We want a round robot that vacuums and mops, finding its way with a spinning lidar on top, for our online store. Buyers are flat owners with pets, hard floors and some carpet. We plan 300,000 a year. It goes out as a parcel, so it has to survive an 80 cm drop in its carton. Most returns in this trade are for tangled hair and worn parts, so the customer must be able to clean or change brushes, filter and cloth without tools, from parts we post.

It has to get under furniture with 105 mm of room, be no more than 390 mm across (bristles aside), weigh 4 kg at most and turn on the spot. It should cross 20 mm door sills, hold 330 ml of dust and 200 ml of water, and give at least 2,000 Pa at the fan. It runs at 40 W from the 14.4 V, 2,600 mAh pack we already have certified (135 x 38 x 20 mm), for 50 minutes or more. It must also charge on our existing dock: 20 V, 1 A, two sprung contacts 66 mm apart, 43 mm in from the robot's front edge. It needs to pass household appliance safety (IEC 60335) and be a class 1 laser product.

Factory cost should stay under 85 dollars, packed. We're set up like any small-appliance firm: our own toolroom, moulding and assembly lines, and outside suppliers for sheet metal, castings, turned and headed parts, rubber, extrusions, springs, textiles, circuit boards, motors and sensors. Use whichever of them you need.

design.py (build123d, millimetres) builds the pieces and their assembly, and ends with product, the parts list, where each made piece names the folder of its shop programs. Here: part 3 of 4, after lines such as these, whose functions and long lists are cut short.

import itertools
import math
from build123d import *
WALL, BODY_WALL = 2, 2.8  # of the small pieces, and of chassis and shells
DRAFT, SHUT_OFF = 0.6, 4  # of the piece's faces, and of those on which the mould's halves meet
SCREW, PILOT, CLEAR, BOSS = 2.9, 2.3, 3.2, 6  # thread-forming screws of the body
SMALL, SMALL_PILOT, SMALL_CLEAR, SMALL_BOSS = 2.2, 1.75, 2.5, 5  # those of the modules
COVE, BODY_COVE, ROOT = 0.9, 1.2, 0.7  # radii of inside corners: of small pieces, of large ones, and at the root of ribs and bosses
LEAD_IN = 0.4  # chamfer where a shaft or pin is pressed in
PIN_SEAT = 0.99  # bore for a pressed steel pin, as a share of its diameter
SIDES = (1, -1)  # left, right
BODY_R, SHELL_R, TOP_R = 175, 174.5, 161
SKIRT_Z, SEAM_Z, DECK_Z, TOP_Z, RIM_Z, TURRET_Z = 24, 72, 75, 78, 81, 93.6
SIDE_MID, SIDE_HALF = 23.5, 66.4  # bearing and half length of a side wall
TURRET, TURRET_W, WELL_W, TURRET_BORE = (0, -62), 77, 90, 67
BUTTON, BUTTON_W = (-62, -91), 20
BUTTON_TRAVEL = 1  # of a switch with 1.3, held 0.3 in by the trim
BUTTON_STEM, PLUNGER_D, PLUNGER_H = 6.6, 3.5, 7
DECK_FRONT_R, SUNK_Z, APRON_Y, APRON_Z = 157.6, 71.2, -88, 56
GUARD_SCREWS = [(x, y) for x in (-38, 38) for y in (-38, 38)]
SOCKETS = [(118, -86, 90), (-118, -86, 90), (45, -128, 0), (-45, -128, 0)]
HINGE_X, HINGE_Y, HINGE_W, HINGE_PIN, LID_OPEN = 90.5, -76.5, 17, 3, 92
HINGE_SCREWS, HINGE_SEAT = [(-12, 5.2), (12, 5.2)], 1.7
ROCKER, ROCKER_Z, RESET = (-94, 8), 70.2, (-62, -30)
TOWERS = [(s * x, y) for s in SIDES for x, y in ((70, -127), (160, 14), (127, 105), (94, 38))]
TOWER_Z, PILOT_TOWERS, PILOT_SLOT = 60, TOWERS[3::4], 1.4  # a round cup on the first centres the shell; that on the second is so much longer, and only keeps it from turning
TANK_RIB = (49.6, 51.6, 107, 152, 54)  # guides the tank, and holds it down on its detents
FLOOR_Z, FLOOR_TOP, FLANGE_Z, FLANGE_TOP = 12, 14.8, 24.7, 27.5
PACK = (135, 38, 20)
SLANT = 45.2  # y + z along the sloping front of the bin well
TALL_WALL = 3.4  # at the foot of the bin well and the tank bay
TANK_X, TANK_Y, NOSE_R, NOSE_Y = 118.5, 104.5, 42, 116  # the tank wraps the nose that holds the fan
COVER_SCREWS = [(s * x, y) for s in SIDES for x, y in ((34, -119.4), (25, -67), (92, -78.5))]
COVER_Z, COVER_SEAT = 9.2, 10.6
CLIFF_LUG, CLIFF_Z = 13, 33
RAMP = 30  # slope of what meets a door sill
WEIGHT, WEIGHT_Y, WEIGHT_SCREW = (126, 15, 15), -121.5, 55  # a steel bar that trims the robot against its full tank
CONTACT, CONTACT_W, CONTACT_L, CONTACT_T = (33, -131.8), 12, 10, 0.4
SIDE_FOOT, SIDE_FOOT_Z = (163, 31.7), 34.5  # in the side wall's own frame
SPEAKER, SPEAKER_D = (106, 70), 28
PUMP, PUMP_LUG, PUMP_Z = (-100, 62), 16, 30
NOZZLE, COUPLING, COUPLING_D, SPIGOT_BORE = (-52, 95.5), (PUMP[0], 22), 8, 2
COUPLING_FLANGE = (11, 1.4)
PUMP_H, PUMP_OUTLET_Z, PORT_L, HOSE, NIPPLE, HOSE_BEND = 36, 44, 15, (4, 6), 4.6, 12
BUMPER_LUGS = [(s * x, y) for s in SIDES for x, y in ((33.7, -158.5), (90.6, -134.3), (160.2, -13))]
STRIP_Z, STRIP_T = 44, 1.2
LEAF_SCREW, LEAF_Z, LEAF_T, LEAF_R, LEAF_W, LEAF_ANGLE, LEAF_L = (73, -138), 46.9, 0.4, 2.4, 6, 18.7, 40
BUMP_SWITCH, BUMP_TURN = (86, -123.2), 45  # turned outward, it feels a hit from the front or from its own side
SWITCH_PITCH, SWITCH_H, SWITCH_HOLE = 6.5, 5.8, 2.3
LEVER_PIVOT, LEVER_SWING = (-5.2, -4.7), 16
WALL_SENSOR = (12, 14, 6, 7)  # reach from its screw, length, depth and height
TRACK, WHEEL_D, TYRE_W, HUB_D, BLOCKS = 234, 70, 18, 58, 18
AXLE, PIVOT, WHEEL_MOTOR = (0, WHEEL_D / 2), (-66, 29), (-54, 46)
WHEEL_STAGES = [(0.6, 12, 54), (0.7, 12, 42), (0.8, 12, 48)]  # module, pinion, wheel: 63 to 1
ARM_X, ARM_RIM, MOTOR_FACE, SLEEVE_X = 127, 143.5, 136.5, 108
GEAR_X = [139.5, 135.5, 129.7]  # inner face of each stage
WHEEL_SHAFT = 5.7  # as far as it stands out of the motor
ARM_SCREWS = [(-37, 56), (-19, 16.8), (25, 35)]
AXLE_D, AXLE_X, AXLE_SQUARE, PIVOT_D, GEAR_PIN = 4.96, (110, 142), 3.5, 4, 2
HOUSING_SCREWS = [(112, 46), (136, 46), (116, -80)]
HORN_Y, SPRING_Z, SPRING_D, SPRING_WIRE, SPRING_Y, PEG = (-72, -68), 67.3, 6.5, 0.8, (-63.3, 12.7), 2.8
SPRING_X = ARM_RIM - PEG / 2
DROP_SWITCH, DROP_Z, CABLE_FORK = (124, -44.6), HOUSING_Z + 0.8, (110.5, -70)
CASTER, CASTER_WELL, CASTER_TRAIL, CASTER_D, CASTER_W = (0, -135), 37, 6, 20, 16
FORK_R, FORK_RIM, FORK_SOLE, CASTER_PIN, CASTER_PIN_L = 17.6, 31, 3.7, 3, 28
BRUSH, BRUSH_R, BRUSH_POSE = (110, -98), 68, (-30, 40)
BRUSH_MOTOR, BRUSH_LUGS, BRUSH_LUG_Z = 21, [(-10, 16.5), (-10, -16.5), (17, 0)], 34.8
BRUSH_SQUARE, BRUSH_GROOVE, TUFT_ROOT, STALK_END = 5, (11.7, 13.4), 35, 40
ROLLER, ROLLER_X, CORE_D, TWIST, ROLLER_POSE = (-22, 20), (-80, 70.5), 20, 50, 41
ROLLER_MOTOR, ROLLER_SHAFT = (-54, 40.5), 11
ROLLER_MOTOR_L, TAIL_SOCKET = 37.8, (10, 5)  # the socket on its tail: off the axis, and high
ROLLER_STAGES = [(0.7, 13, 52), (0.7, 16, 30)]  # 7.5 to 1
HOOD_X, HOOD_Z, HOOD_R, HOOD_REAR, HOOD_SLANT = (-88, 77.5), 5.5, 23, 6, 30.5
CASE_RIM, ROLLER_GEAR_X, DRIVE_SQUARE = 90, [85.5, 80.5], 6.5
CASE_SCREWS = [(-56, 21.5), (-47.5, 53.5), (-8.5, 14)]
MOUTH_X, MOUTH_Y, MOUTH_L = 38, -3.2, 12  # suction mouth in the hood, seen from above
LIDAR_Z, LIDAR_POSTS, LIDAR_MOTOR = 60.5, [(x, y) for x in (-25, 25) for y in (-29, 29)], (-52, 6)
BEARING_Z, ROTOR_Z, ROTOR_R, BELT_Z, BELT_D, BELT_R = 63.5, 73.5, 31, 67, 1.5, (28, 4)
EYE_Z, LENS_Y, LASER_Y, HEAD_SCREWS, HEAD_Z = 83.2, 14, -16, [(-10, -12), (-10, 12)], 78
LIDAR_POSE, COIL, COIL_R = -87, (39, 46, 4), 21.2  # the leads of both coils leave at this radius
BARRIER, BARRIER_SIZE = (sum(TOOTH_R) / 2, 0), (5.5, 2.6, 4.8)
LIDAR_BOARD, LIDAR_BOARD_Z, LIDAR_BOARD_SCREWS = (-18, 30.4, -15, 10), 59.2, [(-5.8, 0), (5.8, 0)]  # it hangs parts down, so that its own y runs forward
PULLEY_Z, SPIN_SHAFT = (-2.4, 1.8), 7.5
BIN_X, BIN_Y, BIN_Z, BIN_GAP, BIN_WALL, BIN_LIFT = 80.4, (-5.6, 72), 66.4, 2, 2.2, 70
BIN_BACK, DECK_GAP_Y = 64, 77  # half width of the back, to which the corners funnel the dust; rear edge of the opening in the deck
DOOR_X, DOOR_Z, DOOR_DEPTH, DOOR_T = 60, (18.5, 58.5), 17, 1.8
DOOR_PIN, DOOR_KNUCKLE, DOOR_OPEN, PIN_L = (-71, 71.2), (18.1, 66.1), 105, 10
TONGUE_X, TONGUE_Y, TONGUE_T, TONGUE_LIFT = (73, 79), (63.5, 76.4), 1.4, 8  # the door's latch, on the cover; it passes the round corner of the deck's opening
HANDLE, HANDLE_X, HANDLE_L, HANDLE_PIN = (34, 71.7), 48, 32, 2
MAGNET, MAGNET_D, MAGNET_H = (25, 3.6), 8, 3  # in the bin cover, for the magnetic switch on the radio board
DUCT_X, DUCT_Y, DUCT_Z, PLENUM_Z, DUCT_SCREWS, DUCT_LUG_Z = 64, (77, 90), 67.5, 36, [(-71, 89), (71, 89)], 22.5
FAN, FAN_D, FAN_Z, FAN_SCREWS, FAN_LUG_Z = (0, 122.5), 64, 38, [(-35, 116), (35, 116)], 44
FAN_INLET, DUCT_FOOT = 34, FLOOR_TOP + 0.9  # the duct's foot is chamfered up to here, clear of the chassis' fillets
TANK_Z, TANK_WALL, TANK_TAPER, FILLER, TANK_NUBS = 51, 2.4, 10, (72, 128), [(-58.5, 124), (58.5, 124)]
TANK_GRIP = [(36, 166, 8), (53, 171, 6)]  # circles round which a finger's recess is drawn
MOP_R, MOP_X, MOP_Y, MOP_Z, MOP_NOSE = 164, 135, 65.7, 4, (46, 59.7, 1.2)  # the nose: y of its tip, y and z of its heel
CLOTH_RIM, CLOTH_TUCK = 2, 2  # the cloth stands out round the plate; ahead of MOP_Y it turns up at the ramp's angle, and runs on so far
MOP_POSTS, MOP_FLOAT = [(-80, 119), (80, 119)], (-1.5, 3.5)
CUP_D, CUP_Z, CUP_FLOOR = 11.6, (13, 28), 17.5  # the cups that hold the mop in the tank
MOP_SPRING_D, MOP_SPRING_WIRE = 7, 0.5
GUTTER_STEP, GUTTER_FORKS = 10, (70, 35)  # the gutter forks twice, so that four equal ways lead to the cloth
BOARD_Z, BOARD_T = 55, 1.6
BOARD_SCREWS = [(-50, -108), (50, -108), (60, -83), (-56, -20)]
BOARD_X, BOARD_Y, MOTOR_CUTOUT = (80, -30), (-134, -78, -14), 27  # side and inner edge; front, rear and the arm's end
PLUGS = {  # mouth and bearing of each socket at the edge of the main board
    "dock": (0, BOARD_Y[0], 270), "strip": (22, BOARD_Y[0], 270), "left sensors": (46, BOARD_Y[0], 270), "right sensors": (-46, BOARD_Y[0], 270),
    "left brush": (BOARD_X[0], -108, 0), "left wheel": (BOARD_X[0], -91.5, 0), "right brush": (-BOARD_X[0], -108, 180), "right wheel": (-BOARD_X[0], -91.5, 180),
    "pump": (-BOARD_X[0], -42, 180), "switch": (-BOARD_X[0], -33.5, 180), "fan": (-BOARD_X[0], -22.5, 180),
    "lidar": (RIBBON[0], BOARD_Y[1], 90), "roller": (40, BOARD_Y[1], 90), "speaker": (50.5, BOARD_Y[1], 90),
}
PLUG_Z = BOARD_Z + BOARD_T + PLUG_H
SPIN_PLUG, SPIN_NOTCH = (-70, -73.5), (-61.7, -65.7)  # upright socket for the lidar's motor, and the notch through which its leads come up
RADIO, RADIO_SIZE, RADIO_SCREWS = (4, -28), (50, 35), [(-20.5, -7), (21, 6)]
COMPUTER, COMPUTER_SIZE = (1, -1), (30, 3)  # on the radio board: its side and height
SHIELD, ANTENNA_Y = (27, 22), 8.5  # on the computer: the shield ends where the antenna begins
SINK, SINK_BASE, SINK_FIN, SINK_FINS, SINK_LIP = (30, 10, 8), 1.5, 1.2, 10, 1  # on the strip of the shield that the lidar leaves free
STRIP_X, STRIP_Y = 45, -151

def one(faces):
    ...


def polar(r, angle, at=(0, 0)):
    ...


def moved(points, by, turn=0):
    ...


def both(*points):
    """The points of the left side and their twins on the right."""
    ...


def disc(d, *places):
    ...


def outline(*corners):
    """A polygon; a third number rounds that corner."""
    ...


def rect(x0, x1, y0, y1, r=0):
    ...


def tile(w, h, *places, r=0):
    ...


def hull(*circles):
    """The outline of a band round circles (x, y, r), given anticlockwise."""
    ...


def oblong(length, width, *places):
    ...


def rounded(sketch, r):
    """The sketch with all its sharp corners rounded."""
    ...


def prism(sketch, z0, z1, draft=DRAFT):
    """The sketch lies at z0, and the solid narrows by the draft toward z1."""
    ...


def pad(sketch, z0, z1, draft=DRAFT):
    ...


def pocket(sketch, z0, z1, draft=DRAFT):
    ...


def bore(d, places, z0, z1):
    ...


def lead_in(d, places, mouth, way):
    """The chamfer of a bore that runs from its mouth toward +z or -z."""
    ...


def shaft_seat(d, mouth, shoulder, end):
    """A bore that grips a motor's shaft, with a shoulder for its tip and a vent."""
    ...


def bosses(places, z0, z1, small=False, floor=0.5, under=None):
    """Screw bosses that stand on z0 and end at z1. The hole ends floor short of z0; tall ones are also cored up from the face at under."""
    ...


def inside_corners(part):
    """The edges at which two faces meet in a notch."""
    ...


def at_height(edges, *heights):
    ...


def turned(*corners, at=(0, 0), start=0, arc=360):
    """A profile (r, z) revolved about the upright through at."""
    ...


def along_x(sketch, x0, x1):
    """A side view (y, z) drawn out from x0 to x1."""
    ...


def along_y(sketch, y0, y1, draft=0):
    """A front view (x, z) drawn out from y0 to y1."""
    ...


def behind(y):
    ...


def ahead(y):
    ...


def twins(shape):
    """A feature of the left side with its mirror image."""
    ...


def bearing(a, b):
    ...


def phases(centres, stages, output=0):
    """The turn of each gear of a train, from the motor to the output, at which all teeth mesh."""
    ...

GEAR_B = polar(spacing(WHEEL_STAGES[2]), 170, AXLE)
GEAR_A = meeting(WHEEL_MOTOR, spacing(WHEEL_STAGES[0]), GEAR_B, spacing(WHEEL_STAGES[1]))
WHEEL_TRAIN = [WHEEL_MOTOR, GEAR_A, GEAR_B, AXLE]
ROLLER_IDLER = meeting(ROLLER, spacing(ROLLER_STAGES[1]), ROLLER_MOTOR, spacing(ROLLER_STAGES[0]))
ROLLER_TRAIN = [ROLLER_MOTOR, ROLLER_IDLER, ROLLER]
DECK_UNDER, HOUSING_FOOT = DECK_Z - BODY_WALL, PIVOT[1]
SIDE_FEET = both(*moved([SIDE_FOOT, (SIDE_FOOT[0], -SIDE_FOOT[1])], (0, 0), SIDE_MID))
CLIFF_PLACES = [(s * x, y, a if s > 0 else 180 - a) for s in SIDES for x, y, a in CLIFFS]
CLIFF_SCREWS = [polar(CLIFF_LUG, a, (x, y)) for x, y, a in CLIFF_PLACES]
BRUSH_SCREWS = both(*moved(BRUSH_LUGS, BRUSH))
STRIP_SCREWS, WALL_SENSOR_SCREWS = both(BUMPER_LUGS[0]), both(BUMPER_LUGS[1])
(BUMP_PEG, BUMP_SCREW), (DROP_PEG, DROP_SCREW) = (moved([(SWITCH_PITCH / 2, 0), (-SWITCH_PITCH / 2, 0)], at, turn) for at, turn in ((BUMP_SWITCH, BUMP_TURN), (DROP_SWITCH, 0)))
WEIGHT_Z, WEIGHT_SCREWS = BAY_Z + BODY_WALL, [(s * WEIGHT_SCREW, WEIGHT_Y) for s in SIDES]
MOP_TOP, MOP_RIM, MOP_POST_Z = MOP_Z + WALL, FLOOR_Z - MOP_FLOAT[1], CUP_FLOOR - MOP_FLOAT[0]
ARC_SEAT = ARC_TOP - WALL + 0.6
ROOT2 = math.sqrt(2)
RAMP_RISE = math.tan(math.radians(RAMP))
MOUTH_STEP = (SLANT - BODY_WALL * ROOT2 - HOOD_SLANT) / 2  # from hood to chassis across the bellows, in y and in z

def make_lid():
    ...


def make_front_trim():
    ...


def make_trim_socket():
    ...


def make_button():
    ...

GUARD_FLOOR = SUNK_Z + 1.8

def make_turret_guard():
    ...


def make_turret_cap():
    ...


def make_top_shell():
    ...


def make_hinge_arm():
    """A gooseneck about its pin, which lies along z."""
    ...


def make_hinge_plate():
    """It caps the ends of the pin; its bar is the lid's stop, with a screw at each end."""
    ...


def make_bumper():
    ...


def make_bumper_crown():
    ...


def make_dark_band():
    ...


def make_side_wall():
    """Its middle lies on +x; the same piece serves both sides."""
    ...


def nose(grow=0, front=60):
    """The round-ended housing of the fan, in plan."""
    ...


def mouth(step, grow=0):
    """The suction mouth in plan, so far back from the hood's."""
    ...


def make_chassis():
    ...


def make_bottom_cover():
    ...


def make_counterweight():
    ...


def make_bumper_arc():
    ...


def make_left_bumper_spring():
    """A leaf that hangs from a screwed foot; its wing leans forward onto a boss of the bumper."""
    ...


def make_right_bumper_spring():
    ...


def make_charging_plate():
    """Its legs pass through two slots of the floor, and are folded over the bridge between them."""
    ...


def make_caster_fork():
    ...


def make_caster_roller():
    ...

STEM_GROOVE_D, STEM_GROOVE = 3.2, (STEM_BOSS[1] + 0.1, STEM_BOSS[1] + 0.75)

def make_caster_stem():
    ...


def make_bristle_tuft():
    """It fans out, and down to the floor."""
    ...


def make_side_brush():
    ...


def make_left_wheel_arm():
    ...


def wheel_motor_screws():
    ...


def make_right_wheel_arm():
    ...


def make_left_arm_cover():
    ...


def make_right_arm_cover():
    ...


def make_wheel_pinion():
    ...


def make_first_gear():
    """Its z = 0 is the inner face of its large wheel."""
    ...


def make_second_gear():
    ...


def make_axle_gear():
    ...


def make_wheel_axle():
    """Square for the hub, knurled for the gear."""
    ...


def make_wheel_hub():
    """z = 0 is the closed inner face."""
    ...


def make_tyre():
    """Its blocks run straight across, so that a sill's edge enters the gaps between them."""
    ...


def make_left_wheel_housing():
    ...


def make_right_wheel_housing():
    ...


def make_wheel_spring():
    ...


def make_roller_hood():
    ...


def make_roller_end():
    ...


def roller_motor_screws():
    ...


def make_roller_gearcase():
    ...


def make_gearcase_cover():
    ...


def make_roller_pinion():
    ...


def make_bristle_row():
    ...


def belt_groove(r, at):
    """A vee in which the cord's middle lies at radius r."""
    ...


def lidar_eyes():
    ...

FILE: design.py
def make_lidar_hood():
    top = TURRET_Z - 3.6
    with BuildPart() as hood:
        add(turned((0, top), (ROTOR_R - 0.3, top, 2), (ROTOR_R, ROTOR_Z), (ROTOR_R - 1.5, ROTOR_Z), (ROTOR_R - 1.54, ROTOR_Z + 2.5), (ROTOR_R - 1.8, top - 1.5, 0.6), (0, top - 1.5), start=180))
        add(along_x(lidar_eyes(), 10, 40), mode=Mode.SUBTRACT)
    return hood.part


def make_lidar_pulley():
    r, (low, high) = BELT_R[1], PULLEY_Z
    with BuildPart() as pulley:
        add(turned((0, low), (r + 0.7, low), *belt_groove(r, 0), (r + 0.7, high), (0, high)))
        shaft_seat(2, low, LIDAR_Z + SPIN_SHAFT - BELT_Z, high)
    return pulley.part


# Dust bin and air way


BIN_MOUTH = MOUTH_STEP + 1.6
FLAP_X, FLAP_Y = MOUTH_X + 3, BIN_Y[0] + BIN_WALL + 0.18
FLAP_ROOT = (FLAP_Y, SLANT + BIN_GAP + BIN_WALL * ROOT2 + 0.03 - FLAP_Y)


def bin_plan(inset=0, rear=None):
    x, front, corner = BIN_X - inset, BIN_Y[0] + inset, BIN_BACK + BIN_Y[1] - inset * ROOT2
    rear = rear or BIN_Y[1] - inset
    half = [(x, front, max(3.5 - inset, 0.9)), (x, corner - x, 6 - inset), (corner - rear, rear, 0)]
    return outline(*half, *[(-x, y, r) for x, y, r in half[::-1]])


def bin_solid(inset):
    """Its back, which a slide forms, has no draft."""
    slant = SLANT + BIN_GAP + inset * ROOT2
    return prism(bin_plan(inset, None if inset else BIN_Y[1] + 1), BIN_Z, FLOOR_TOP + inset) & along_x(outline((slant - 80, 80), (slant, 0), (BIN_Y[1], 0), (BIN_Y[1], 80)), -90, 90)


def door_view(grow=0):
    return rect(-DOOR_X - grow, DOOR_X + grow, DOOR_Z[0] - grow, DOOR_Z[1] + grow, 4 + grow)


def door_opening():
    """Wider than the tray, which swings through it."""
    return rect(-DOOR_X - 1.3, DOOR_X + 1.3, DOOR_Z[0] - 0.2, DOOR_Z[1] + 0.2, 4)


def door_lug():
    return hull((*DOOR_PIN, 3.2), (DOOR_PIN[0] + 2, DOOR_PIN[1] - 8, 5))


def make_dust_bin():
    with BuildPart() as tub:
        add(bin_solid(0))
        pad(door_lug(), DOOR_KNUCKLE[0] - 0.3, FLOOR_TOP)
        add(bin_solid(BIN_WALL), mode=Mode.SUBTRACT)
        fillet(inside_corners(tub.part).filter_by(lambda edge: edge.bounding_box().min.Z < FLOOR_TOP + BIN_WALL + 0.1 and edge.bounding_box().max.Z < BIN_Z - 1), COVE)
        pocket(mouth(BIN_MOUTH), 60, 20, 0)
        add(along_y(door_opening(), BIN_Y[1] - BIN_WALL - 0.6, BIN_Y[1] + 1), mode=Mode.SUBTRACT)
        bore(HANDLE_PIN + 0.15, [DOOR_PIN], FLOOR_TOP, DOOR_KNUCKLE[0])
    return tub.part


def flap_section():
    """From the side: its root lies on the bin's front wall, and its leaf on the slope over the mouth."""
    (y, z), t, reach = FLAP_ROOT, 0.9, MOUTH_L + 2.8
    return [(y - 0.06, z + 5.6), (y, z), (y + reach, z - reach), (y + reach + t / ROOT2, z - reach + t / ROOT2), (y + t, z + t * (ROOT2 - 1)), (y + t - 0.06, z + 5.6)]


def make_bin_flap():
    """The air lifts it; it falls shut and keeps the dust in when the bin is carried."""
    with BuildPart() as flap:
        add(along_x(outline(*flap_section()), -FLAP_X, FLAP_X))
    return flap.part


def make_bin_cover():
    top, catch, tip = BIN_Z + BODY_WALL, BIN_Y[1] + DOOR_T + 0.1, TONGUE_Y[1]
    with BuildPart() as cover:
        pad(bin_plan() + door_lug(), BIN_Z, top, 1.5)
        pad(bin_plan(BIN_WALL + 0.15) - bin_plan(BIN_WALL + 1.6), BIN_Z, BIN_Z - 2, 2)
        pad(rect(*TONGUE_X, TONGUE_Y[0] - 12, tip), BIN_Z, BIN_Z + TONGUE_T, 1.5)  # a thumb lifts this tongue, and frees the door
        add(along_x(outline((catch, BIN_Z), (catch, DOOR_KNUCKLE[1] - 0.8), (catch + 0.5, DOOR_KNUCKLE[1] - 0.8), (tip, BIN_Z)), *TONGUE_X))
        bore(HANDLE_PIN + 0.15, [DOOR_PIN], BIN_Z, top)
        pad(disc(MAGNET_D + 3, MAGNET), BIN_Z, BIN_Z - 2.5)
        bore(MAGNET_D + 0.15, [MAGNET], BIN_Z - 2.5, BIN_Z + 0.5)
        add([along_x(outline((HANDLE[0] - 2.6, top), (HANDLE[0] + 2.6, top), (HANDLE[0] + 2.5, HANDLE[1] + 2.6, 2.4), (HANDLE[0] - 2.5, HANDLE[1] + 2.6, 2.4)), s * (HANDLE_X + 0.3), s * (HANDLE_X + 4.3)) for s in SIDES])
        add(along_x(disc(HANDLE_PIN + 0.15, HANDLE), -60, 60), mode=Mode.SUBTRACT)
    return cover.part


def make_bin_handle():
    """A bail about its pins, which lie along x."""
    with BuildPart() as handle:
        bail = outline((-HANDLE_X, 0), (-HANDLE_X, -HANDLE_L, 10), (HANDLE_X, -HANDLE_L, 10), (HANDLE_X, 0)) - rect(6 - HANDLE_X, HANDLE_X - 6, 10 - HANDLE_L, 10, 5)
        for way in SIDES:
            pad(bail, 0, way * 2, 3)
            add(along_x(disc(4.6), way * HANDLE_X, way * (HANDLE_X - 6.2)))
            pad(disc(4, (0, 4 - HANDLE_L)), 0, way * (HANDLE[1] - BIN_Z - BODY_WALL), 3)  # rests on the cover
        add(along_x(disc(HANDLE_PIN * PIN_SEAT), -60, 60), mode=Mode.SUBTRACT)
    return handle.part


DOOR_PIN_Z = (FLOOR_TOP + 0.1, BIN_Z + BODY_WALL - 0.1 - PIN_L)  # the lower end of each


def door_bores(beyond=0):
    """The blind seats of the door's two pins, with their chamfers."""
    at, d, bores = (DOOR_PIN[0], BIN_Y[1] - DOOR_PIN[1]), HANDLE_PIN * PIN_SEAT, []
    for mouth_z, bottom, way in zip(DOOR_KNUCKLE, (DOOR_PIN_Z[0] + PIN_L, DOOR_PIN_Z[1]), SIDES):
        bores.append(along_y(disc(d, at), bottom, mouth_z - way * beyond) + along_y(disc(d + 2 * LEAD_IN, at), mouth_z, mouth_z + way * (LEAD_IN + 0.1), 45))
    return bores


def make_bin_door():
    """The back of the bin, which swings open and carries the filter in its tray. z = 0 is the bin's rear face, and +z points into it."""
    (x, y), (low, high), mid = DOOR_PIN, DOOR_KNUCKLE, sum(DOOR_Z) / 2
    (c, s), inset = polar(1, DOOR_OPEN), BIN_Y[1] - y
    heel = (y - x - BIN_BACK - BIN_Y[1] + inset * (s + c)) / (s - c)  # meets the bin's corner when the door is wide open
    knuckle = outline((x - 2.6, 0), (x + 2.6, 0), (x + 2.5, inset + 2.6, 2.4), (x - 2.5, inset + 2.6, 2.4))
    with BuildPart() as door:
        pad(door_view(3) + rect(x - heel, 3 - DOOR_X, low, high) + rect(DOOR_X - 3, BIN_X - 0.4, mid - 6, high, 1.5), 0, -DOOR_T, 2)  # with its ear, which stands well clear of the bin
        pad(door_view(1.7) - door_view(-0.3), -DOOR_T, -DOOR_T - 1.05, 30)  # only this bead presses into the outlet gasket
        add([along_y(knuckle, low, low + 9), along_y(knuckle, high - 9, high)])
        pad(door_view(-0.15), 0, DOOR_DEPTH)
        pocket(door_view(-1.8), -DOOR_T, DOOR_DEPTH - 1.5)
        pocket(tile(11.6, 15.5, *[(14 * (k - 3.5), mid + 8.9 * j) for k in range(8) for j in SIDES], r=1), DOOR_DEPTH, DOOR_DEPTH - 1.5, 0)
        add(door_bores(), mode=Mode.SUBTRACT)
    return door.part


def make_filter_foam():
    with BuildPart() as foam:
        pad(door_view(-2.1), 0, 4, 0)
    return foam.part


def make_inlet_gasket():
    with BuildPart() as gasket:
        pad(tile(2 * MOUTH_X + 9, MOUTH_L * ROOT2 + 9.2, r=7.2) - tile(2 * MOUTH_X + 2, MOUTH_L * ROOT2 + 3, r=4), 0, 2, 0)
    return gasket.part


def make_outlet_gasket():
    with BuildPart() as gasket:
        pad(door_view(3) - door_view(-1.5), 0, 3, 0)
    return gasket.part


def make_fan_gasket():
    with BuildPart() as gasket:
        pad(disc(50) - disc(36), 0, 3, 0)
    return gasket.part


def grille():
    return tile(9.4, 10.4, *[(11.4 * (k - 4.5), sum(DOOR_Z) / 2 + 12.4 * j) for k in range(10) for j in (-1, 0, 1)])


def make_fan_duct():
    hood = lambda g: rect(-DUCT_X + g, DUCT_X - g, DUCT_Y[0] + (g - 0.4 if g else -1), DUCT_Y[1] - g)
    with BuildPart() as duct:
        for plan, top in ((hood(0), DUCT_Z), (nose(-TALL_WALL - 0.3, DUCT_Y[0] + 4), PLENUM_Z)):
            pad(plan, DUCT_FOOT, top)
            pad(plan, DUCT_FOOT, FLOOR_TOP, 45)
        pocket(ahead(DUCT_Y[0]), 0, 80, 0)
        pocket(hood(BODY_WALL), FLOOR_TOP, DUCT_Z - BODY_WALL)
        pocket(nose(-TALL_WALL - 0.3 - BODY_WALL, DUCT_Y[0] + 6), FLOOR_TOP, PLENUM_Z - BODY_WALL)
        fillet(inside_corners(duct.part).filter_by(lambda edge: edge.center().Z > DUCT_FOOT), BODY_COVE)
        pad(disc(10.4, *DUCT_SCREWS) + tile(5, 2.4, *both((DUCT_X + 1, DUCT_Y[1] - 2.2))), DUCT_FOOT, DUCT_LUG_Z + WALL)
        pad(disc(10.4, *DUCT_SCREWS), DUCT_FOOT, FLOOR_TOP, 45)
        pocket(disc(6.6, *DUCT_SCREWS), FLOOR_TOP, DUCT_LUG_Z)
        bosses(FAN_SCREWS, PLENUM_Z, FAN_LUG_Z, True, 0.1)
        bore(CLEAR, DUCT_SCREWS, DUCT_LUG_Z, DUCT_LUG_Z + WALL)
        bore(FAN_INLET, [FAN], PLENUM_Z - BODY_WALL, PLENUM_Z)
        add(along_y(grille(), DUCT_Y[0], DUCT_Y[0] + 4), mode=Mode.SUBTRACT)
    return duct.part


# Water tank and mop


def tank_plan(inset=0):
    """Its ends narrow toward the front, so that they come free at once."""
    lean = math.tan(math.radians(TANK_TAPER))
    side = lambda y: (TANK_X - inset + lean * (y - math.sqrt(SHELL_R**2 - TANK_X**2)), y)
    half = [(*side(TANK_Y + inset), 5 - inset), (*side(200), 0)]
    return (outline(*half, *[(-x, y, r) for x, y, r in half[::-1]]) & disc(2 * (SHELL_R - inset))) - nose(1 + inset)


def tank_solid(inset):
    chine = turned((0, FLOOR_TOP + inset), (166 - inset / 2, FLOOR_TOP + inset), (180 - inset / 2, 33 + inset), (180, 80), (0, 80), start=-90)
    return prism(tank_plan(inset), TANK_Z, FLOOR_TOP - 1) & chine


def make_water_tank():
    with BuildPart() as tank:
        add(tank_solid(0))
        add(tank_solid(TANK_WALL), mode=Mode.SUBTRACT)
        add(twins(prism(rect(59, 61, TANK_Y + 1, TANK_Y + 42), FLOOR_TOP + 1, TANK_Z - 8, 0.5)))  # baffles
        pad(disc(CUP_D + 4.8, *MOP_POSTS), FLOOR_TOP, CUP_Z[1] + MAGNET_H + WALL)  # sockets for the mop's cups, with a magnet in the roof of each
        fillet(inside_corners(tank.part), BODY_COVE)
        add(along_x(outline(*moved([(0, 0), (BODY_COVE, 0), (0, BODY_COVE)], (TANK_Y, FLOOR_TOP))), -TANK_X, TANK_X), mode=Mode.SUBTRACT)  # clear of the ledge's fillet
        add(along_y(disc(4.2, COUPLING), TANK_Y + 1, TANK_Y - 4, DRAFT))
        add(along_y(disc(SPIGOT_BORE, COUPLING), TANK_Y + 4, TANK_Y - 4), mode=Mode.SUBTRACT)
        pocket(disc(CUP_D + 0.5, *MOP_POSTS), FLOOR_TOP, CUP_Z[1])
        lead_in(CUP_D + 0.5, MOP_POSTS, FLOOR_TOP, 1)
        bore(MAGNET_D + 0.15, MOP_POSTS, CUP_Z[1], CUP_Z[1] + MAGNET_H)
        pad(disc(2.8, *TANK_NUBS), FLOOR_TOP, FLOOR_TOP - 0.9, 45)  # detents that drop into the tongues of the ledge
    return tank.part


def make_tank_cover():
    top, rib = TANK_Z + BODY_WALL, sum(TANK_RIB[:2]) / 2
    grips = lambda g: one(hull(*[(s * x, y, r + g) for x, y, r in TANK_GRIP]) for s in SIDES)
    hollow = rounded(disc(2 * (SHELL_R - BODY_WALL)) - grips(WALL), 2 * COVE)
    skirt = disc(2 * SHELL_R - 0.1) - grips(0) - hollow
    rail = [(1.1, TANK_RIB[3]), (1.1, TANK_Y + 9), (4, TANK_Y + 1.5), (5.6, TANK_Y + 1.5), (2.7, TANK_Y + 9.3), (2.7, TANK_RIB[3])]
    with BuildPart() as cover:
        pad(tank_plan(-2), TANK_Z, top)  # blank, trimmed once the skirt's root is rounded
        pad(skirt & rect(-TANK_X + 0.5, TANK_X - 0.5, TANK_Y, 200), top, SEAM_Z - 0.25)  # carries on the robot's side; finger and thumb hook into its two recesses
        pad(disc(20, FILLER), top, top + 3)
        fillet(at_height(inside_corners(cover.part), top).filter_by(lambda edge: hollow.distance_to(edge @ 0.5 - (0, 0, top)) < 0.01), COVE)
        add(prism(tank_plan(), TANK_Z, SEAM_Z), mode=Mode.INTERSECT)
        pad(one(outline(*[(s * (rib + way * x), y) for x, y in rail]) for s in SIDES for way in SIDES), top, top + 3)  # flared rails on both sides of the shell's ribs
        pad(rounded(tank_plan(TANK_WALL + 0.15), BODY_COVE) - tank_plan(TANK_WALL + 1.6), TANK_Z, TANK_Z - 1.5, 0)
        bore(16, [FILLER], TANK_Z, top + 3)
    return cover.part


def make_tank_plug():
    with BuildPart() as plug:
        pad(hull((0, 0, 11), (16, 0, 4)), 0, 2, 3)
        pad(disc(16.5), 0, -5, 0)
        pocket(disc(12.5), -5, 0, 2)
        bore(SPIGOT_BORE, [(0, 0)], 0, 2)  # for the valve that lets air in as the pump draws
    return plug.part

def make_tank_coupling():
    """z = 0 is the inner face of the tank bay's wall. The tank's spigot enters from -z, and pushes the flange onto the wall; a barb holds it when the tank is drawn out."""
    (d, t), neck, face = COUPLING_FLANGE, COUPLING_D / 2 + 0.15, -TALL_WALL - 0.2
    with BuildPart() as coupling:
        add(turned((1.8, face + 0.7), (2.4, face), (d / 2, face), (d / 2, face + t), (neck, face + t), (neck, 0), (neck + 0.6, 0), (neck - 0.4, 1.5),
                   (NIPPLE / 2, 1.5), (NIPPLE / 2 - 0.07, 7), (1, 7), (1, 0.3), (1.8, 0.3)))
    return coupling.part


def mop_plan(inset=0, front=MOP_Y):
    return (disc(2 * (MOP_R - inset)) & behind(front)) & rect(-MOP_X + inset, MOP_X - inset, 0, 200)


def gutter(grow):
    """From a funnel under the nozzle to the middle, and from there to the outlets."""
    (x, y), (wide, narrow), g = NOZZLE, GUTTER_FORKS, 1.5 + grow
    runs = [(x, 0, y, y), (0, 0, y - GUTTER_STEP, y), (-wide, wide, y - GUTTER_STEP, y - GUTTER_STEP)]
    for fork in (-wide, wide):
        runs += [(fork, fork, y - 2 * GUTTER_STEP, y - GUTTER_STEP), (fork - narrow, fork + narrow, y - 2 * GUTTER_STEP, y - 2 * GUTTER_STEP)]
    return disc(8 + 2 * grow, NOZZLE) + [rect(x0 - g, x1 + g, y0 - g, y1 + g) for x0, x1, y0, y1 in runs]


def make_mop_plate():
    """A tray that floats under the tank. Its nose is a ramp, and the cloth's front edge is tucked into a groove behind it."""
    (tip, back, heel), groove, (wide, narrow) = MOP_NOSE, MOP_Z + 1.7, GUTTER_FORKS
    foot, knee = tip + (MOP_RIM - 1.1 - heel) / RAMP_RISE, MOP_Y - MOP_Z * math.tan(math.radians(RAMP / 2))
    crest = knee - (groove - MOP_Z) / RAMP_RISE
    under = outline((tip - 1, heel + (foot - tip + 1) * RAMP_RISE), (foot, heel), (back - 0.1, heel), (back, groove), (crest, groove), (knee, MOP_Z, MOP_Z), (200, MOP_Z), (200, 20), (tip - 1, 20))
    hollow = outline((tip + 1.8, MOP_RIM), (foot - 0.6, heel + 2.5), (back - WALL - 0.1, heel + 2.5), (back - WALL, groove + WALL), (crest + 0.5, groove + WALL), (knee + 0.5, MOP_TOP), (200, MOP_TOP), (200, MOP_RIM))
    with BuildPart() as plate:
        add(prism(mop_plan(0, tip), MOP_RIM, heel, 2) & along_x(under, -200, 200))
        add(prism(mop_plan(WALL, 0), MOP_RIM, heel, 2) & along_x(hollow, -200, 200), mode=Mode.SUBTRACT)
        pad(tile(1.6, 58, *both((25, NOZZLE[1] + 34))) + tile(1.6, 36, *both((110, NOZZLE[1] + 2))) + gutter(1.2), MOP_TOP, MOP_RIM)
        pocket(gutter(0), MOP_RIM, MOP_TOP)
        bore(1.5, both(*[(wide + way * narrow, NOZZLE[1] - 2 * GUTTER_STEP) for way in SIDES]), MOP_Z, MOP_TOP)
        bosses(MOP_POSTS, MOP_TOP, MOP_POST_Z, True, under=MOP_Z)
    return plate.part


def make_mop_cup():
    """It slides on a post of the plate, under the head of a screw; its magnet holds it in the tank."""
    low, high = CUP_Z
    with BuildPart() as cup:
        pad(disc(CUP_D), low, high - LEAD_IN)
        pad(disc(CUP_D - 0.4), high - LEAD_IN, high, 45)
        pocket(disc(MAGNET_D - 0.3), high, CUP_FLOOR)
        pocket(disc(MAGNET_D + 0.15), high - MAGNET_H, high, -DRAFT)
        pocket(disc(SMALL_BOSS + 0.45), CUP_FLOOR, low, -DRAFT)
    return cup.part


def make_mop_spring():
    with BuildPart() as spring:
        pad(disc(MOP_SPRING_D) - disc(MOP_SPRING_D - 2 * MOP_SPRING_WIRE), 0, CUP_Z[0] - MOP_TOP, 0)
    return spring.part


def make_mop_cloth():
    with BuildPart() as cloth:
        pad(mop_plan(-CLOTH_RIM), 0, MOP_Z, 0)
        bend = Axis((0, MOP_Y, 2 * MOP_Z), (-1, 0, 0))
        revolve(cloth.faces().sort_by(Axis.Y)[0], bend, RAMP)
        extrude(cloth.faces().filter_by(GeomType.PLANE).sort_by(Axis.Y)[0], CLOTH_TUCK)
    return cloth.part


# Circuit boards, bare


BOARD_POSTS = [p for p in moved(LIDAR_POSTS, TURRET) if p[1] < BOARD_Y[1]]


def main_board_plan():
    (side, inner), (front, rear, end) = BOARD_X, BOARD_Y
    corner = [(62, front), (62, -119), (side, -117)]
    corners = corner + [(side, rear), (inner, rear), (inner, end), (-side, end)] + [(-x, y) for x, y in corner[::-1]]
    return outline(*[(x, y, 2) for x, y in corners]) - disc(MOTOR_CUTOUT, *moved([LIDAR_MOTOR], TURRET)) - disc(6, SPIN_NOTCH) - disc(6.4, *BOARD_POSTS)


def make_main_board():
    with BuildPart() as board:
        pad(main_board_plan(), 0, BOARD_T, 0)
        bore(SMALL_CLEAR, BOARD_SCREWS, 0, BOARD_T)
    return board.part


def make_radio_board():
    post = moved(LIDAR_POSTS[-1:], (TURRET[0] - RADIO[0], TURRET[1] - RADIO[1]))[0]
    with BuildPart() as board:
        pad(tile(*RADIO_SIZE, r=1.5) - oblong(16.4, 6.4, (post[0] + 5, post[1])), 0, BOARD_T, 0)
        bore(SMALL_CLEAR, RADIO_SCREWS, 0, BOARD_T)
    return board.part


def make_lidar_board():
    with BuildPart() as board:
        pad(rect(*LIDAR_BOARD, 1.5), 0, BOARD_T, 0)
        bore(SMALL_CLEAR, LIDAR_BOARD_SCREWS, 0, BOARD_T)
    return board.part


def make_sensor_strip():
    half = [(20, -168, 2), (STRIP_X, -162, 1), (STRIP_X, STRIP_Y, 1)]
    with BuildPart() as board:
        pad(outline(*half, *[(-x, y, r) for x, y, r in half[::-1]]), 0, STRIP_T, 0)
        bore(SMALL_CLEAR, STRIP_SCREWS, 0, STRIP_T)
    return board.part


# Bought parts, to their catalogue sizes


def rod(d, z0, z1, at=(0, 0)):
    pad(disc(d, at), z0, z1, 0)


def make_screw(d, length, head, high, point):
    """Pan head with a cross recess; z = 0 is the face that bears."""
    with BuildPart() as screw:
        tip = [(0.1 * d, -length), (d / 2, 0.8 * d - length)] if point else [(0.38 * d, -length), (d / 2, 0.12 * d - length)]
        add(turned((0, -length), *tip, (d / 2, 0), (head / 2, 0), (head / 2, 0.5 * high), (0.32 * head, high), (0, high)))
        pocket(tile(0.5 * head, 0.12 * head, (0, 0, 0), (0, 0, 90)), high, 0.45 * high, 0)
    return screw.part


def make_flange_screw():
    with BuildPart() as screw:
        add(make_screw(SMALL, 6.5, 4.2, 1.8, True))
        rod(7, 0, 0.5)
    return screw.part


def make_pin(d, length):
    with BuildPart() as pin:
        rod(d, 0, length)
        chamfer(pin.edges().filter_by(GeomType.CIRCLE), 0.1 * d)
    return pin.part


def make_ring(inner, outer, width):
    with BuildPart() as ring:
        pad(disc(outer) - disc(inner), 0, width, 0)
    return ring.part


def make_magnet():
    with BuildPart() as magnet:
        rod(MAGNET_D, 0, MAGNET_H)
    return magnet.part


def make_e_clip():
    with BuildPart() as clip:
        pad(disc(7) - disc(3.2) - outline((0, -1.35), (4, -2.2), (4, 2.2), (0, 1.35)), 0, 0.6, 0)
    return clip.part


def make_motor(d, length, boss, shaft, holes, thread, encoder=False, socket=False):
    """A can motor; z = 0 is its front, and the shaft points to +z."""
    with BuildPart() as motor:
        add(turned((0, -length), (d / 2 - 0.5, -length), (d / 2 - 0.5, 2.5 - length), (d / 2, 2.5 - length), (d / 2, 0, 0.9), (boss[0] / 2, 0), (boss[0] / 2, boss[1]), (0, boss[1])))
        rod(boss[0], -length, -length - 1.4)
        pad(tile(2.4, 0.5, (0, d / 3), (0, -d / 3)), -length, -length - 2.5, 0)
        if encoder:
            rod(d - 1, -length - 1.4, -length - 2.6)  # Hall board
            pad(tile(3, 4, *[(*polar(8.5, a), a) for a in (-67.5, 0, 67.5)]), -length - 2.6, -length - 4.4, 0)  # its socket, between two sensors
        if socket:
            pad(tile(4.5, 6, (-TAIL_SOCKET[0], 0)), -length, -length - TAIL_SOCKET[1], 0)  # JST PH, 2 ways
        bore(shaft + 0.04, [(0, 0)], boss[1], -length - 3 if encoder else -3)
        bore(thread, [(holes / 2, 0), (-holes / 2, 0)], 0, -4)
    return motor.part


def make_shaft(d, length, tail=0):
    with BuildPart() as shaft:
        rod(d, -tail or -2.9, length)
        chamfer(shaft.edges().sort_by(Axis.Z)[-1], 0.3)
        if tail:
            rod(12, -tail, -tail - 2.2)  # magnet disc of the encoder
    return shaft.part


def make_brush_gearmotor():
    """z = 0 is the chassis' flange; the motor stands toward -x."""
    top = BRUSH_LUG_Z + WALL - FLANGE_TOP
    with BuildPart() as case:
        pad(hull((0, 0, 13), (-BRUSH_MOTOR, 0, 12.6)), 0, top, 0)
        pad(one(hull((x, y, 3.4), (x * 0.6, y * 0.4, 4)) for x, y in BRUSH_LUGS), top - WALL, top, 0)
        rod(24.4, top, top + 12.3, (-BRUSH_MOTOR, 0))
        rod(6, top, top + 14.5, (-BRUSH_MOTOR, 0))
        bore(8.06, [(0, 0)], 0, 7)
        bore(CLEAR, BRUSH_LUGS, 0, top)
    return case.part


def make_brush_output():
    with BuildPart() as shaft:
        rod(8, 6.9, 20 - FLANGE_TOP)
        square = tile(BRUSH_SQUARE, BRUSH_SQUARE)
        pad(square, 20 - FLANGE_TOP, 10.6 - FLANGE_TOP, 0)
        pad(square, 10.6 - FLANGE_TOP, 10 - FLANGE_TOP, 40)
        pocket(square - tile(BRUSH_SQUARE - 0.9, BRUSH_SQUARE - 0.9), *(z - FLANGE_TOP for z in BRUSH_GROOVE), 0)
    return shaft.part


def make_fan_housing():
    outlet = lambda g: rect(0, 37 + 2 * g, -FAN_D / 2 + g, -FAN_D / 2 + 11 - g)
    with BuildPart() as fan:
        pad(disc(FAN_D) + outlet(0), 0, 19, 0)
        pocket(disc(FAN_D - 3) + outlet(1.4), 1.5, 17.5, 0)
        rod(30, 19, 26)
        pad(tile(28, 24, r=3), 26, 27.4, 0)  # driver board
        lugs = [(x - FAN[0], y - FAN[1]) for x, y in FAN_SCREWS]
        pad(one(hull((x, y, 3), (0.8 * x, 0.8 * y, 5)) for x, y in lugs) - disc(FAN_D - 2), FAN_LUG_Z - FAN_Z, FAN_LUG_Z - FAN_Z + WALL, 0)
        bore(SMALL_CLEAR, lugs, 0, 19)
        bore(30, [(0, 0)], 0, 2)
        bore(3.04, [(0, 0)], 17, 25)
    return fan.part


def make_fan_impeller():
    with BuildPart() as impeller:
        rod(52, 15.5, 17)
        pad(tile(15, 1, *[(*polar(19, a), a + 40) for a in range(0, 360, 40)]) & disc(52), 15.5, 3, 0)
        rod(8, 15.5, 11)
        rod(3, 17, 24.9)
    return impeller.part


def make_pump():
    with BuildPart() as pump:
        rod(18, 0, PUMP_H)
        pad(hull((0, 0, 5), (-PUMP_LUG, 0, 3.4)), PUMP_Z - FLOOR_TOP, PUMP_Z - FLOOR_TOP + WALL, 0)
        ports = [(0, z - FLOOR_TOP) for z in (COUPLING[1], PUMP_OUTLET_Z)]
        add(along_y(disc(NIPPLE, *ports), 0, PORT_L))
        add(along_y(disc(SPIGOT_BORE, *ports), -1, PORT_L), mode=Mode.SUBTRACT)
        bore(SPIGOT_BORE + 1, [(0, 0)], ports[0][1] - 2, ports[1][1] + 2)  # its chamber
        bore(CLEAR, [(-PUMP_LUG, 0)], 0, PUMP_H)
    return pump.part


def make_hose(*corners):
    with BuildPart() as hose:
        with BuildLine() as path:
            FilletPolyline(*corners, radius=HOSE_BEND) if corners[2:] else Line(*corners)
        sweep(Plane(path.wire() @ 0, z_dir=path.wire() % 0) * (disc(HOSE[1]) - disc(HOSE[0])).face(), path.wire())
    return hose.part


def make_suction_hose():
    return make_hose((PUMP[0], PUMP[1] + PORT_L - 5, COUPLING[1]), (PUMP[0], TANK_Y - TALL_WALL - 2.5, COUPLING[1]))


def make_pressure_hose():
    return make_hose((PUMP[0], PUMP[1] + PORT_L - 5, PUMP_OUTLET_Z), (PUMP[0], NOZZLE[1], PUMP_OUTLET_Z), (*NOZZLE, PUMP_OUTLET_Z), (*NOZZLE, FLOOR_TOP + 1))


def make_duckbill():
    """z = 0 is the underside of its flange; the flow leaves toward -z."""
    with BuildPart() as valve:
        rod(4, 0, 0.8)
        rod(SPIGOT_BORE + 0.2, 0, -2)
        add(along_x(outline((-0.9, -2), (-0.2, -4.5), (0.2, -4.5), (0.9, -2)), -1, 1) & prism(disc(1.8), -2, -4.5, 0))
        bore(1.2, [(0, 0)], 0.8, -2.4)
    return valve.part


def make_speaker():
    with BuildPart() as speaker:
        add(turned((0, 1.5), (11, 0.6), (12, 0), (SPEAKER_D / 2, 0), (SPEAKER_D / 2, 2.4), (7, 3.4), (7, 5), (0, 5)))
    return speaker.part


def make_battery():
    with BuildPart() as pack:
        add(along_x(rect(-PACK[1] / 2, PACK[1] / 2, 0, PACK[2], 8.5), -PACK[0] / 2, PACK[0] / 2))
    return pack.part


def make_battery_pad():
    with BuildPart() as foam:
        pad(tile(22, 20, r=1), 0, 3, 0)
    return foam.part


def make_cliff_sensor():
    top = CLIFF_Z + WALL - FLANGE_TOP
    with BuildPart() as sensor:
        pad(tile(18, 7, r=1), 0, top, 0)
        pad(tile(13.6, 4, r=1), 0, -1.8, 0)
        pad(hull((6, 0, 2.8), (CLIFF_LUG, 0, 2.8)), top - WALL, top, 0)
        bore(SMALL_CLEAR, [(CLIFF_LUG, 0)], 0, top)
    return sensor.part


def make_wall_sensor():
    """Screwed at the origin; its two eyes look along +y or -y."""
    reach, length, depth, high = WALL_SENSOR
    with BuildPart() as sensor:
        pad(tile(length, depth, (reach, 0), r=1), 0, high, 0)
        pad(hull((0, 0, 2.7), (reach - 4, 0, 2.7)), 0, STRIP_T, 0)
        bore(SMALL_CLEAR, [(0, 0)], 0, high)
    return sensor.part


def make_microswitch():
    """A 12.8 x 6.8 x 5.8 case; the lever lies toward -y."""
    with BuildPart() as case:
        pad(rect(-6.4, 6.4, -5, 1.8), 0, SWITCH_H, 0)
        pad(tile(1.2, 3.2, (-5.08, 3.4), (0, 3.4), (5.08, 3.4)), SWITCH_H / 2 - 0.25, SWITCH_H / 2 + 0.25, 0)
        bore(SWITCH_HOLE, [(-SWITCH_PITCH / 2, 0), (SWITCH_PITCH / 2, 0)], 0, SWITCH_H)
        bore(1.26, [LEVER_PIVOT], 1.25, 4.55)
    return case.part


def make_switch_lever():
    with BuildPart() as lever:
        pad(Pos(*LEVER_PIVOT) * Rot(0, 0, -LEVER_SWING) * (disc(1.2) + rect(0, 12, -0.6, -0.3)), 1.3, 4.5, 0)
    return lever.part


def make_tact_switch():
    with BuildPart() as case:
        pad(tile(6, 6), 0, 3.5, 0)
        bore(PLUNGER_D + 0.06, [(0, 0)], 3.5, 2 - BUTTON_TRAVEL)
    return case.part


def make_tact_plunger():
    with BuildPart() as plunger:
        rod(PLUNGER_D, 2, PLUNGER_H)
    return plunger.part


def make_rocker_switch():
    with BuildPart() as switch:
        pad(tile(10.5, 15), 0, 1.5, 0)
        add(along_x(outline((-5, 1.5), (5, 1.5), (5, 4.2), (0, 2.8), (-5, 2.2)), -3.4, 3.4))
        pad(tile(8.5, 10.4), 0, -10, 0)
        clip = [(5, -10), (6.7, -10), (6.7, -6), (7.3, -WALL - 0.4), (7.3, -WALL), (6.7, -WALL), (6.7, -0.6), (6, -0.6), (6, -8.5), (5, -8.5)]
        add([along_x(outline(*[(s * y, z) for y, z in clip]), -2.5, 2.5) for s in SIDES])
        pad(tile(3.6, 0.5, (0, 0), (0, 5)), -10, -15, 0)
    return switch.part


def make_ranging_head():
    """Laser and lens on one frame, 30 apart; z = 0 is its foot."""
    eye = EYE_Z - HEAD_Z
    with BuildPart() as head:
        pad(rect(-6, 8, -21, 20), 0, 10, 0)
        pad(rect(-13.5, -6, -16, 16), 0, 1.8, 0)
        add([along_x(disc(9, (LENS_Y, eye)), 8, 22), along_x(disc(6, (LASER_Y, eye)), 8, 21.5)])
        rod(3, 0, ROTOR_Z - HEAD_Z)  # the emitter of the data link
        bore(SMALL_CLEAR, HEAD_SCREWS, 0, 2)
    return head.part


def make_data_receiver():
    with BuildPart() as diode:
        add(turned((0, 0), (1.9, 0), (1.9, 1), (1.5, 1), (1.5, 5.2, 1.4), (0, 5.2)))
    return diode.part


def make_light_barrier():
    length, width, high = BARRIER_SIZE
    with BuildPart() as barrier:
        pad(tile(length, width), 0, high, 0)
        pocket(tile(3, width), 1.5, high, 0)
    return barrier.part


def make_navigation_computer():
    side, high = COMPUTER_SIZE
    with BuildPart() as module:
        pad(tile(side, side), 0, 1, 0)
        pad(tile(*SHIELD, (0, ANTENNA_Y - SHIELD[1] / 2), r=0.5), 1, high, 0)  # shield; the antenna lies behind it
    return module.part


def make_heat_sink():
    """It sticks to the computer's shield by its thermal tape; the lidar's rotor fans it."""
    length, depth, high = SINK
    pitch = (length - SINK_FIN) / (SINK_FINS - 1)
    with BuildPart() as sink:
        pad(tile(length, depth), 0, SINK_BASE, 0)
        pad(tile(SINK_FIN, depth, *[(pitch * (k - (SINK_FINS - 1) / 2), 0) for k in range(SINK_FINS)]), SINK_BASE, high, 0)
        pad(tile(SINK_FIN, depth, *both(((length - SINK_FIN) / 2, 0))), 0, -SINK_LIP, 0)  # two lips straddle the shield, and centre it
    return sink.part


def make_lidar_belt():
    """Round the rotor at the origin and the motor's pulley on +x."""
    path = hull((0, 0, BELT_R[0]), (math.hypot(*LIDAR_MOTOR), 0, BELT_R[1])).wire()
    with BuildPart() as belt:
        sweep(Plane(path @ 0, z_dir=path % 0) * disc(BELT_D).face(), path)
    return belt.part


def make_filter():
    with BuildPart() as pleats:
        pad(door_view(-1.85), 0, 13, 0)
        pocket(tile(2, 32, *[(4 * k, sum(DOOR_Z) / 2) for k in range(-13, 14)]), 0, 11, 0)
    return pleats.part


# Placing


def across(side, at, x, turn=0):
    """On an axis across the robot, with the piece's z pointing outward on that side."""
    return Plane.YZ.location * Pos(*at, side * x) * Rot(0, 0, turn) * Rot(0 if side > 0 else 180, 0, 0)


def down(places, z):
    return [Pos(x, y, z) for x, y in places]


def up(places, z):
    return [Pos(x, y, z) * Rot(180, 0, 0) for x, y in places]


def plug(name, reach, aside=0):
    """A point so far out from the mouth of one of the main board's sockets."""
    *mouth_at, turn = PLUGS[name]
    return (*moved([(reach, aside)], mouth_at, turn)[0], PLUG_Z)


def lead(name, aside, reach):
    return plug(name, -1, aside), plug(name, reach, aside)


def wires(d, colours, *points):
    """A bundle of wires, one of each colour, run smoothly through points (x, y, z); a fourth item names the body, if it isn't the frame."""
    places, colours = [Vector(*point[:3]) for point in points], colours.split()
    legs = [(b - a).normalized() / (b - a).length for a, b in zip(places, places[1:])]
    headings = [(a + b).normalized() for a, b in zip(legs[:1] + legs, legs + legs[-1:])]
    radius = d / 2 / math.sin(math.pi / len(colours)) if colours[1:] else 0
    aside, runs = Plane((0, 0, 0), z_dir=headings[0]).x_dir, [[] for _ in colours]
    for point, place, heading in zip(points, places, headings):
        aside = (aside - heading * aside.dot(heading)).normalized()
        for k, run in enumerate(runs):
            u, v = polar(radius, 360 * k / len(runs))
            run.append([(*point[3:], "frame")[0], list(place + aside * u + heading.cross(aside) * v), list(heading)])
    return [{"d": d, "finish": f"{colour} plastic", "through": run} for colour, run in zip(colours, runs)]


def copies(name, *numbers):
    return [f"{name}-{n}" for n in numbers]


def first(*names):
    return [f"{name}-1" for name in names]


def count(name, n, start=1):
    return copies(name, *range(start, start + n))


if __name__ == "__main__":
    sideways, upright, turret = Plane.YZ.location, Plane.XZ.location, Pos(*TURRET)
    rotor = turret * Rot(0, 0, LIDAR_POSE)
    brushes = [Pos(s * BRUSH[0], BRUSH[1]) for s in SIDES]
    hinges = [(s * HINGE_X, HINGE_Y) for s in SIDES]
    wheel_turns, roller_turns = phases(WHEEL_TRAIN, WHEEL_STAGES), phases(ROLLER_TRAIN, ROLLER_STAGES, ROLLER_POSE)
    wheel_motor_turn, roller_motor_turn = bearing(WHEEL_MOTOR, GEAR_A) + 90, bearing(ROLLER_MOTOR, ROLLER_IDLER) + 90
    roller_mid, mouth_y = sum(ROLLER_X) / 2, MOUTH_Y + MOUTH_STEP
    lidar_motor = moved([LIDAR_MOTOR], TURRET)[0]
    flipped = Pos(0, 0, SWITCH_H) * Rot(0, 180, 0)
    switches = [Pos(s * x, y, z) * Rot(0, 0, s * turn) * (flipped if s == flip else Location())
                for (x, y), z, turn, flip in ((DROP_SWITCH, DROP_Z, 0, -1), (BUMP_SWITCH, FLANGE_TOP, BUMP_TURN, 1)) for s in SIDES]
    door = Pos(0, BIN_Y[1], 0) * upright
    long_screw, switch_screw = make_screw(SCREW, 9.5, 5.5, 2.4, True), make_screw(SMALL, 13, 4.2, 1.8, True)
    small_long, small_short = make_screw(SMALL, 9.5, 4.2, 1.8, True), make_screw(SMALL, 6.5, 4.2, 1.8, True)
    m2_screw, m25_screw = make_screw(2, 4, 4, 1.6, False), make_screw(2.5, 5, 5, 2.1, False)
    side_wall, socket, hinge_arm, hinge_plate, side_brush, tuft = make_side_wall(), make_trim_socket(), make_hinge_arm(), make_hinge_plate(), make_side_brush(), make_bristle_tuft()
    wheel_pinion, first_gear, second_gear, axle_gear = make_wheel_pinion(), make_first_gear(), make_second_gear(), make_axle_gear()
    axle, hub, tyre, spring, bristle_row = make_wheel_axle(), make_wheel_hub(), make_tyre(), make_wheel_spring(), make_bristle_row()
    wheel_motor, wheel_shaft = make_motor(24.4, 30.8, (6.4, 1.7), 2, 17, 2, True), make_shaft(2, WHEEL_SHAFT, 33.9)
    gearmotor, brush_output, cliff_sensor, switch, lever = make_brush_gearmotor(), make_brush_output(), make_cliff_sensor(), make_microswitch(), make_switch_lever()
    charging_plate, battery_pad, mop_cup, mop_spring = make_charging_plate(), make_battery_pad(), make_mop_cup(), make_mop_spring()

    assembly = Compound(children=[
        Location() * make_chassis(),  # Chassis-1
        Location() * make_top_shell(),  # Top shell-1
        *[p * long_screw for p in up(TOWERS, TOWER_Z - WALL)],  # Shell screw
        *[Rot(0, 0, a) * side_wall for a in (SIDE_MID, 180 - SIDE_MID)],  # Side wall
        *[p * small_short for p in down(SIDE_FEET, SIDE_FOOT_Z + WALL)],  # Side wall screw
        Location() * make_bottom_cover(),  # Bottom cover-1
        *[p * long_screw for p in up(COVER_SCREWS, COVER_SEAT)],  # Cover screw
        Pos(0, WEIGHT_Y, WEIGHT_Z) * make_counterweight(),  # Counterweight-1
        *[p * make_screw(SCREW, 22, 5.5, 2.4, True) for p in down(WEIGHT_SCREWS, WEIGHT_Z + WEIGHT[2])],  # Weight screw
        Location() * make_front_trim(),  # Front trim-1
        *[Pos(x, y, DECK_UNDER) * Rot(0, 0, a) * socket for x, y, a in SOCKETS],  # Trim socket
        Pos(*BUTTON) * make_button(),  # Button-1
        Pos(*BUTTON, BOARD_Z + BOARD_T) * make_tact_switch(),  # Start switch-1
        Pos(*BUTTON, BOARD_Z + BOARD_T) * make_tact_plunger(),  # Start plunger-1
        Pos(*ROCKER, ROCKER_Z) * make_rocker_switch(),  # Main switch-1
        Location() * make_lid(),  # Lid-1
        *[across(1, (y, SUNK_Z), x) * hinge_arm for x, y in hinges],  # Hinge arm
        *[across(1, (y, SUNK_Z), x - 12) * make_pin(HINGE_PIN, 24) for x, y in hinges],  # Hinge pin
        *[p * hinge_plate for p in down(hinges, SUNK_Z)],  # Hinge plate
        *[p * small_short for at in hinges for p in down(moved(HINGE_SCREWS, at), SUNK_Z + HINGE_SEAT)],  # Hinge screw
        turret * make_turret_guard(),  # Turret guard-1
        turret * make_turret_cap(),  # Turret cap-1
        *[turret * p * small_short for p in down(GUARD_SCREWS, GUARD_FLOOR)],  # Guard screw
        Location() * make_bumper(),  # Bumper-1
        Location() * make_bumper_crown(),  # Bumper crown-1
        Location() * make_dark_band(),  # Dark band-1
        Location() * make_bumper_arc(),  # Bumper arc-1
        *[p * small_long for p in up(BUMPER_LUGS, ARC_SEAT)],  # Arc screw
        Pos(0, 0, STRIP_Z) * make_sensor_strip(),  # Sensor strip-1
        *[Pos(x, y, STRIP_Z) * Rot(0, 0, a) * make_wall_sensor() for (x, y), a in zip(WALL_SENSOR_SCREWS, (36, 144))],  # Wall sensor
        *[p * small_short for p in down(STRIP_SCREWS + WALL_SENSOR_SCREWS, STRIP_Z + STRIP_T)],  # Sensor screw
        Pos(*LEAF_SCREW, LEAF_Z) * make_left_bumper_spring(),  # Left bumper spring-1
        Pos(-LEAF_SCREW[0], LEAF_SCREW[1], LEAF_Z) * make_right_bumper_spring(),  # Right bumper spring-1
        *[p * small_short for p in down(both(LEAF_SCREW), LEAF_Z + LEAF_T)],  # Spring screw
        *[p * switch for p in switches],  # Microswitch
        *[p * lever for p in switches],  # Switch lever
        *[p * switch_screw for p in down(both(DROP_SCREW), DROP_Z + SWITCH_H) + down(both(BUMP_SCREW), FLANGE_TOP + SWITCH_H)],  # Switch screw
        *[Pos(x, y, FLANGE_TOP) * Rot(0, 0, a) * cliff_sensor for x, y, a in CLIFF_PLACES],  # Cliff sensor
        *[p * small_short for p in down(CLIFF_SCREWS, CLIFF_Z + WALL)],  # Cliff screw
        *[p * charging_plate for p in down(both(CONTACT), FLOOR_Z)],  # Charging plate
        Pos(*CASTER) * make_caster_fork(),  # Caster fork-1
        Pos(*CASTER) * make_caster_stem(),  # Caster stem-1
        Pos(*CASTER, STEM_GROOVE[0] + 0.02) * make_e_clip(),  # Caster clip-1
        across(1, (CASTER[1] + CASTER_TRAIL, CASTER_D / 2), 0) * make_caster_roller(),  # Caster roller-1
        across(1, (CASTER[1] + CASTER_TRAIL, CASTER_D / 2), -CASTER_PIN_L / 2) * make_pin(CASTER_PIN, CASTER_PIN_L),  # Caster axle-1
        sideways * make_left_wheel_arm(),  # Left wheel arm-1
        sideways * make_right_wheel_arm(),  # Right wheel arm-1
        sideways * make_left_arm_cover(),  # Left arm cover-1
        sideways * make_right_arm_cover(),  # Right arm cover-1
        *[across(s, p, ARM_RIM + WALL - 0.9) * small_short for s in SIDES for p in ARM_SCREWS],  # Arm screw
        *[across(s, WHEEL_MOTOR, MOTOR_FACE, wheel_motor_turn) * wheel_motor for s in SIDES],  # Wheel motor
        *[across(s, WHEEL_MOTOR, MOTOR_FACE) * wheel_shaft for s in SIDES],  # Wheel motor shaft
        *[across(s, p, MOTOR_FACE + WALL) * m2_screw for s in SIDES for p in wheel_motor_screws()],  # Wheel motor screw
        *[across(s, WHEEL_MOTOR, GEAR_X[0], wheel_turns[0]) * wheel_pinion for s in SIDES],  # Wheel pinion
        *[across(s, GEAR_A, GEAR_X[0], wheel_turns[1]) * first_gear for s in SIDES],  # First gear
        *[across(s, GEAR_B, GEAR_X[1], wheel_turns[2]) * second_gear for s in SIDES],  # Second gear
        *[across(s, AXLE, GEAR_X[2], wheel_turns[3]) * axle_gear for s in SIDES],  # Axle gear
        *[across(s, p, ARM_RIM - 18.8) * make_pin(GEAR_PIN, 20) for s in SIDES for p in (GEAR_A, GEAR_B)],  # Gear pin
        *[across(s, AXLE, ARM_X + WALL - 8) * make_ring(5, 9, 8) for s in SIDES],  # Inner bush
        *[across(s, AXLE, 136.6) * make_ring(5, 9, 5) for s in SIDES],  # Outer bush
        *[across(s, AXLE, AXLE_X[0]) * axle for s in SIDES],  # Wheel axle
        *[across(s, AXLE, (TRACK - TYRE_W) / 2) * hub for s in SIDES],  # Wheel hub
        *[across(s, AXLE, (TRACK - TYRE_W) / 2) * tyre for s in SIDES],  # Tyre
        *[across(s, PIVOT, 104) * make_pin(PIVOT_D, 45) for s in SIDES],  # Pivot pin
        Location() * make_left_wheel_housing(),  # Left wheel housing-1
        Location() * make_right_wheel_housing(),  # Right wheel housing-1
        *[p * long_screw for p in down(both(*HOUSING_SCREWS), HOUSING_FOOT + WALL)],  # Housing screw
        *[Pos(s * SPRING_X, SPRING_Y[0], SPRING_Z) * Rot(-90, 0, 0) * spring for s in SIDES],  # Wheel spring
        *[p * Pos(0, 0, FLANGE_TOP) * Rot(0, 0, a) * gearmotor for p, a in zip(brushes, (0, 180))],  # Brush gearmotor
        *[p * Pos(0, 0, FLANGE_TOP) * Rot(0, 0, a) * brush_output for p, a in zip(brushes, BRUSH_POSE)],  # Brush shaft
        *[p * long_screw for p in down(BRUSH_SCREWS, BRUSH_LUG_Z + WALL)],  # Gearmotor screw
        *[p * Rot(0, 0, a) * side_brush for p, a in zip(brushes, BRUSH_POSE)],  # Side brush
        *[p * Rot(0, 0, a + b) * tuft for p, a in zip(brushes, BRUSH_POSE) for b in (0, 180)],  # Bristle tuft
        Location() * make_roller_hood(),  # Roller hood-1
        sideways * make_roller_end(),  # Roller end-1
        sideways * make_roller_gearcase(),  # Roller gearcase-1
        sideways * make_gearcase_cover(),  # Gearcase cover-1

        *[across(1, p, CASE_RIM + 1.8) * small_short for p in CASE_SCREWS],  # Gearcase screw
        across(1, ROLLER_MOTOR, HOOD_X[1], roller_motor_turn) * make_motor(27.7, ROLLER_MOTOR_L, (10, 2), 2.3, 16, 2.5, socket=True),  # Roller motor-1
        across(1, ROLLER_MOTOR, HOOD_X[1]) * make_shaft(2.3, ROLLER_SHAFT),  # Roller motor shaft-1
        *[across(1, p, HOOD_X[1] + WALL) * m25_screw for p in roller_motor_screws()],  # Roller motor screw
        across(1, ROLLER_MOTOR, ROLLER_GEAR_X[0], roller_turns[0]) * make_roller_pinion(),  # Roller pinion-1
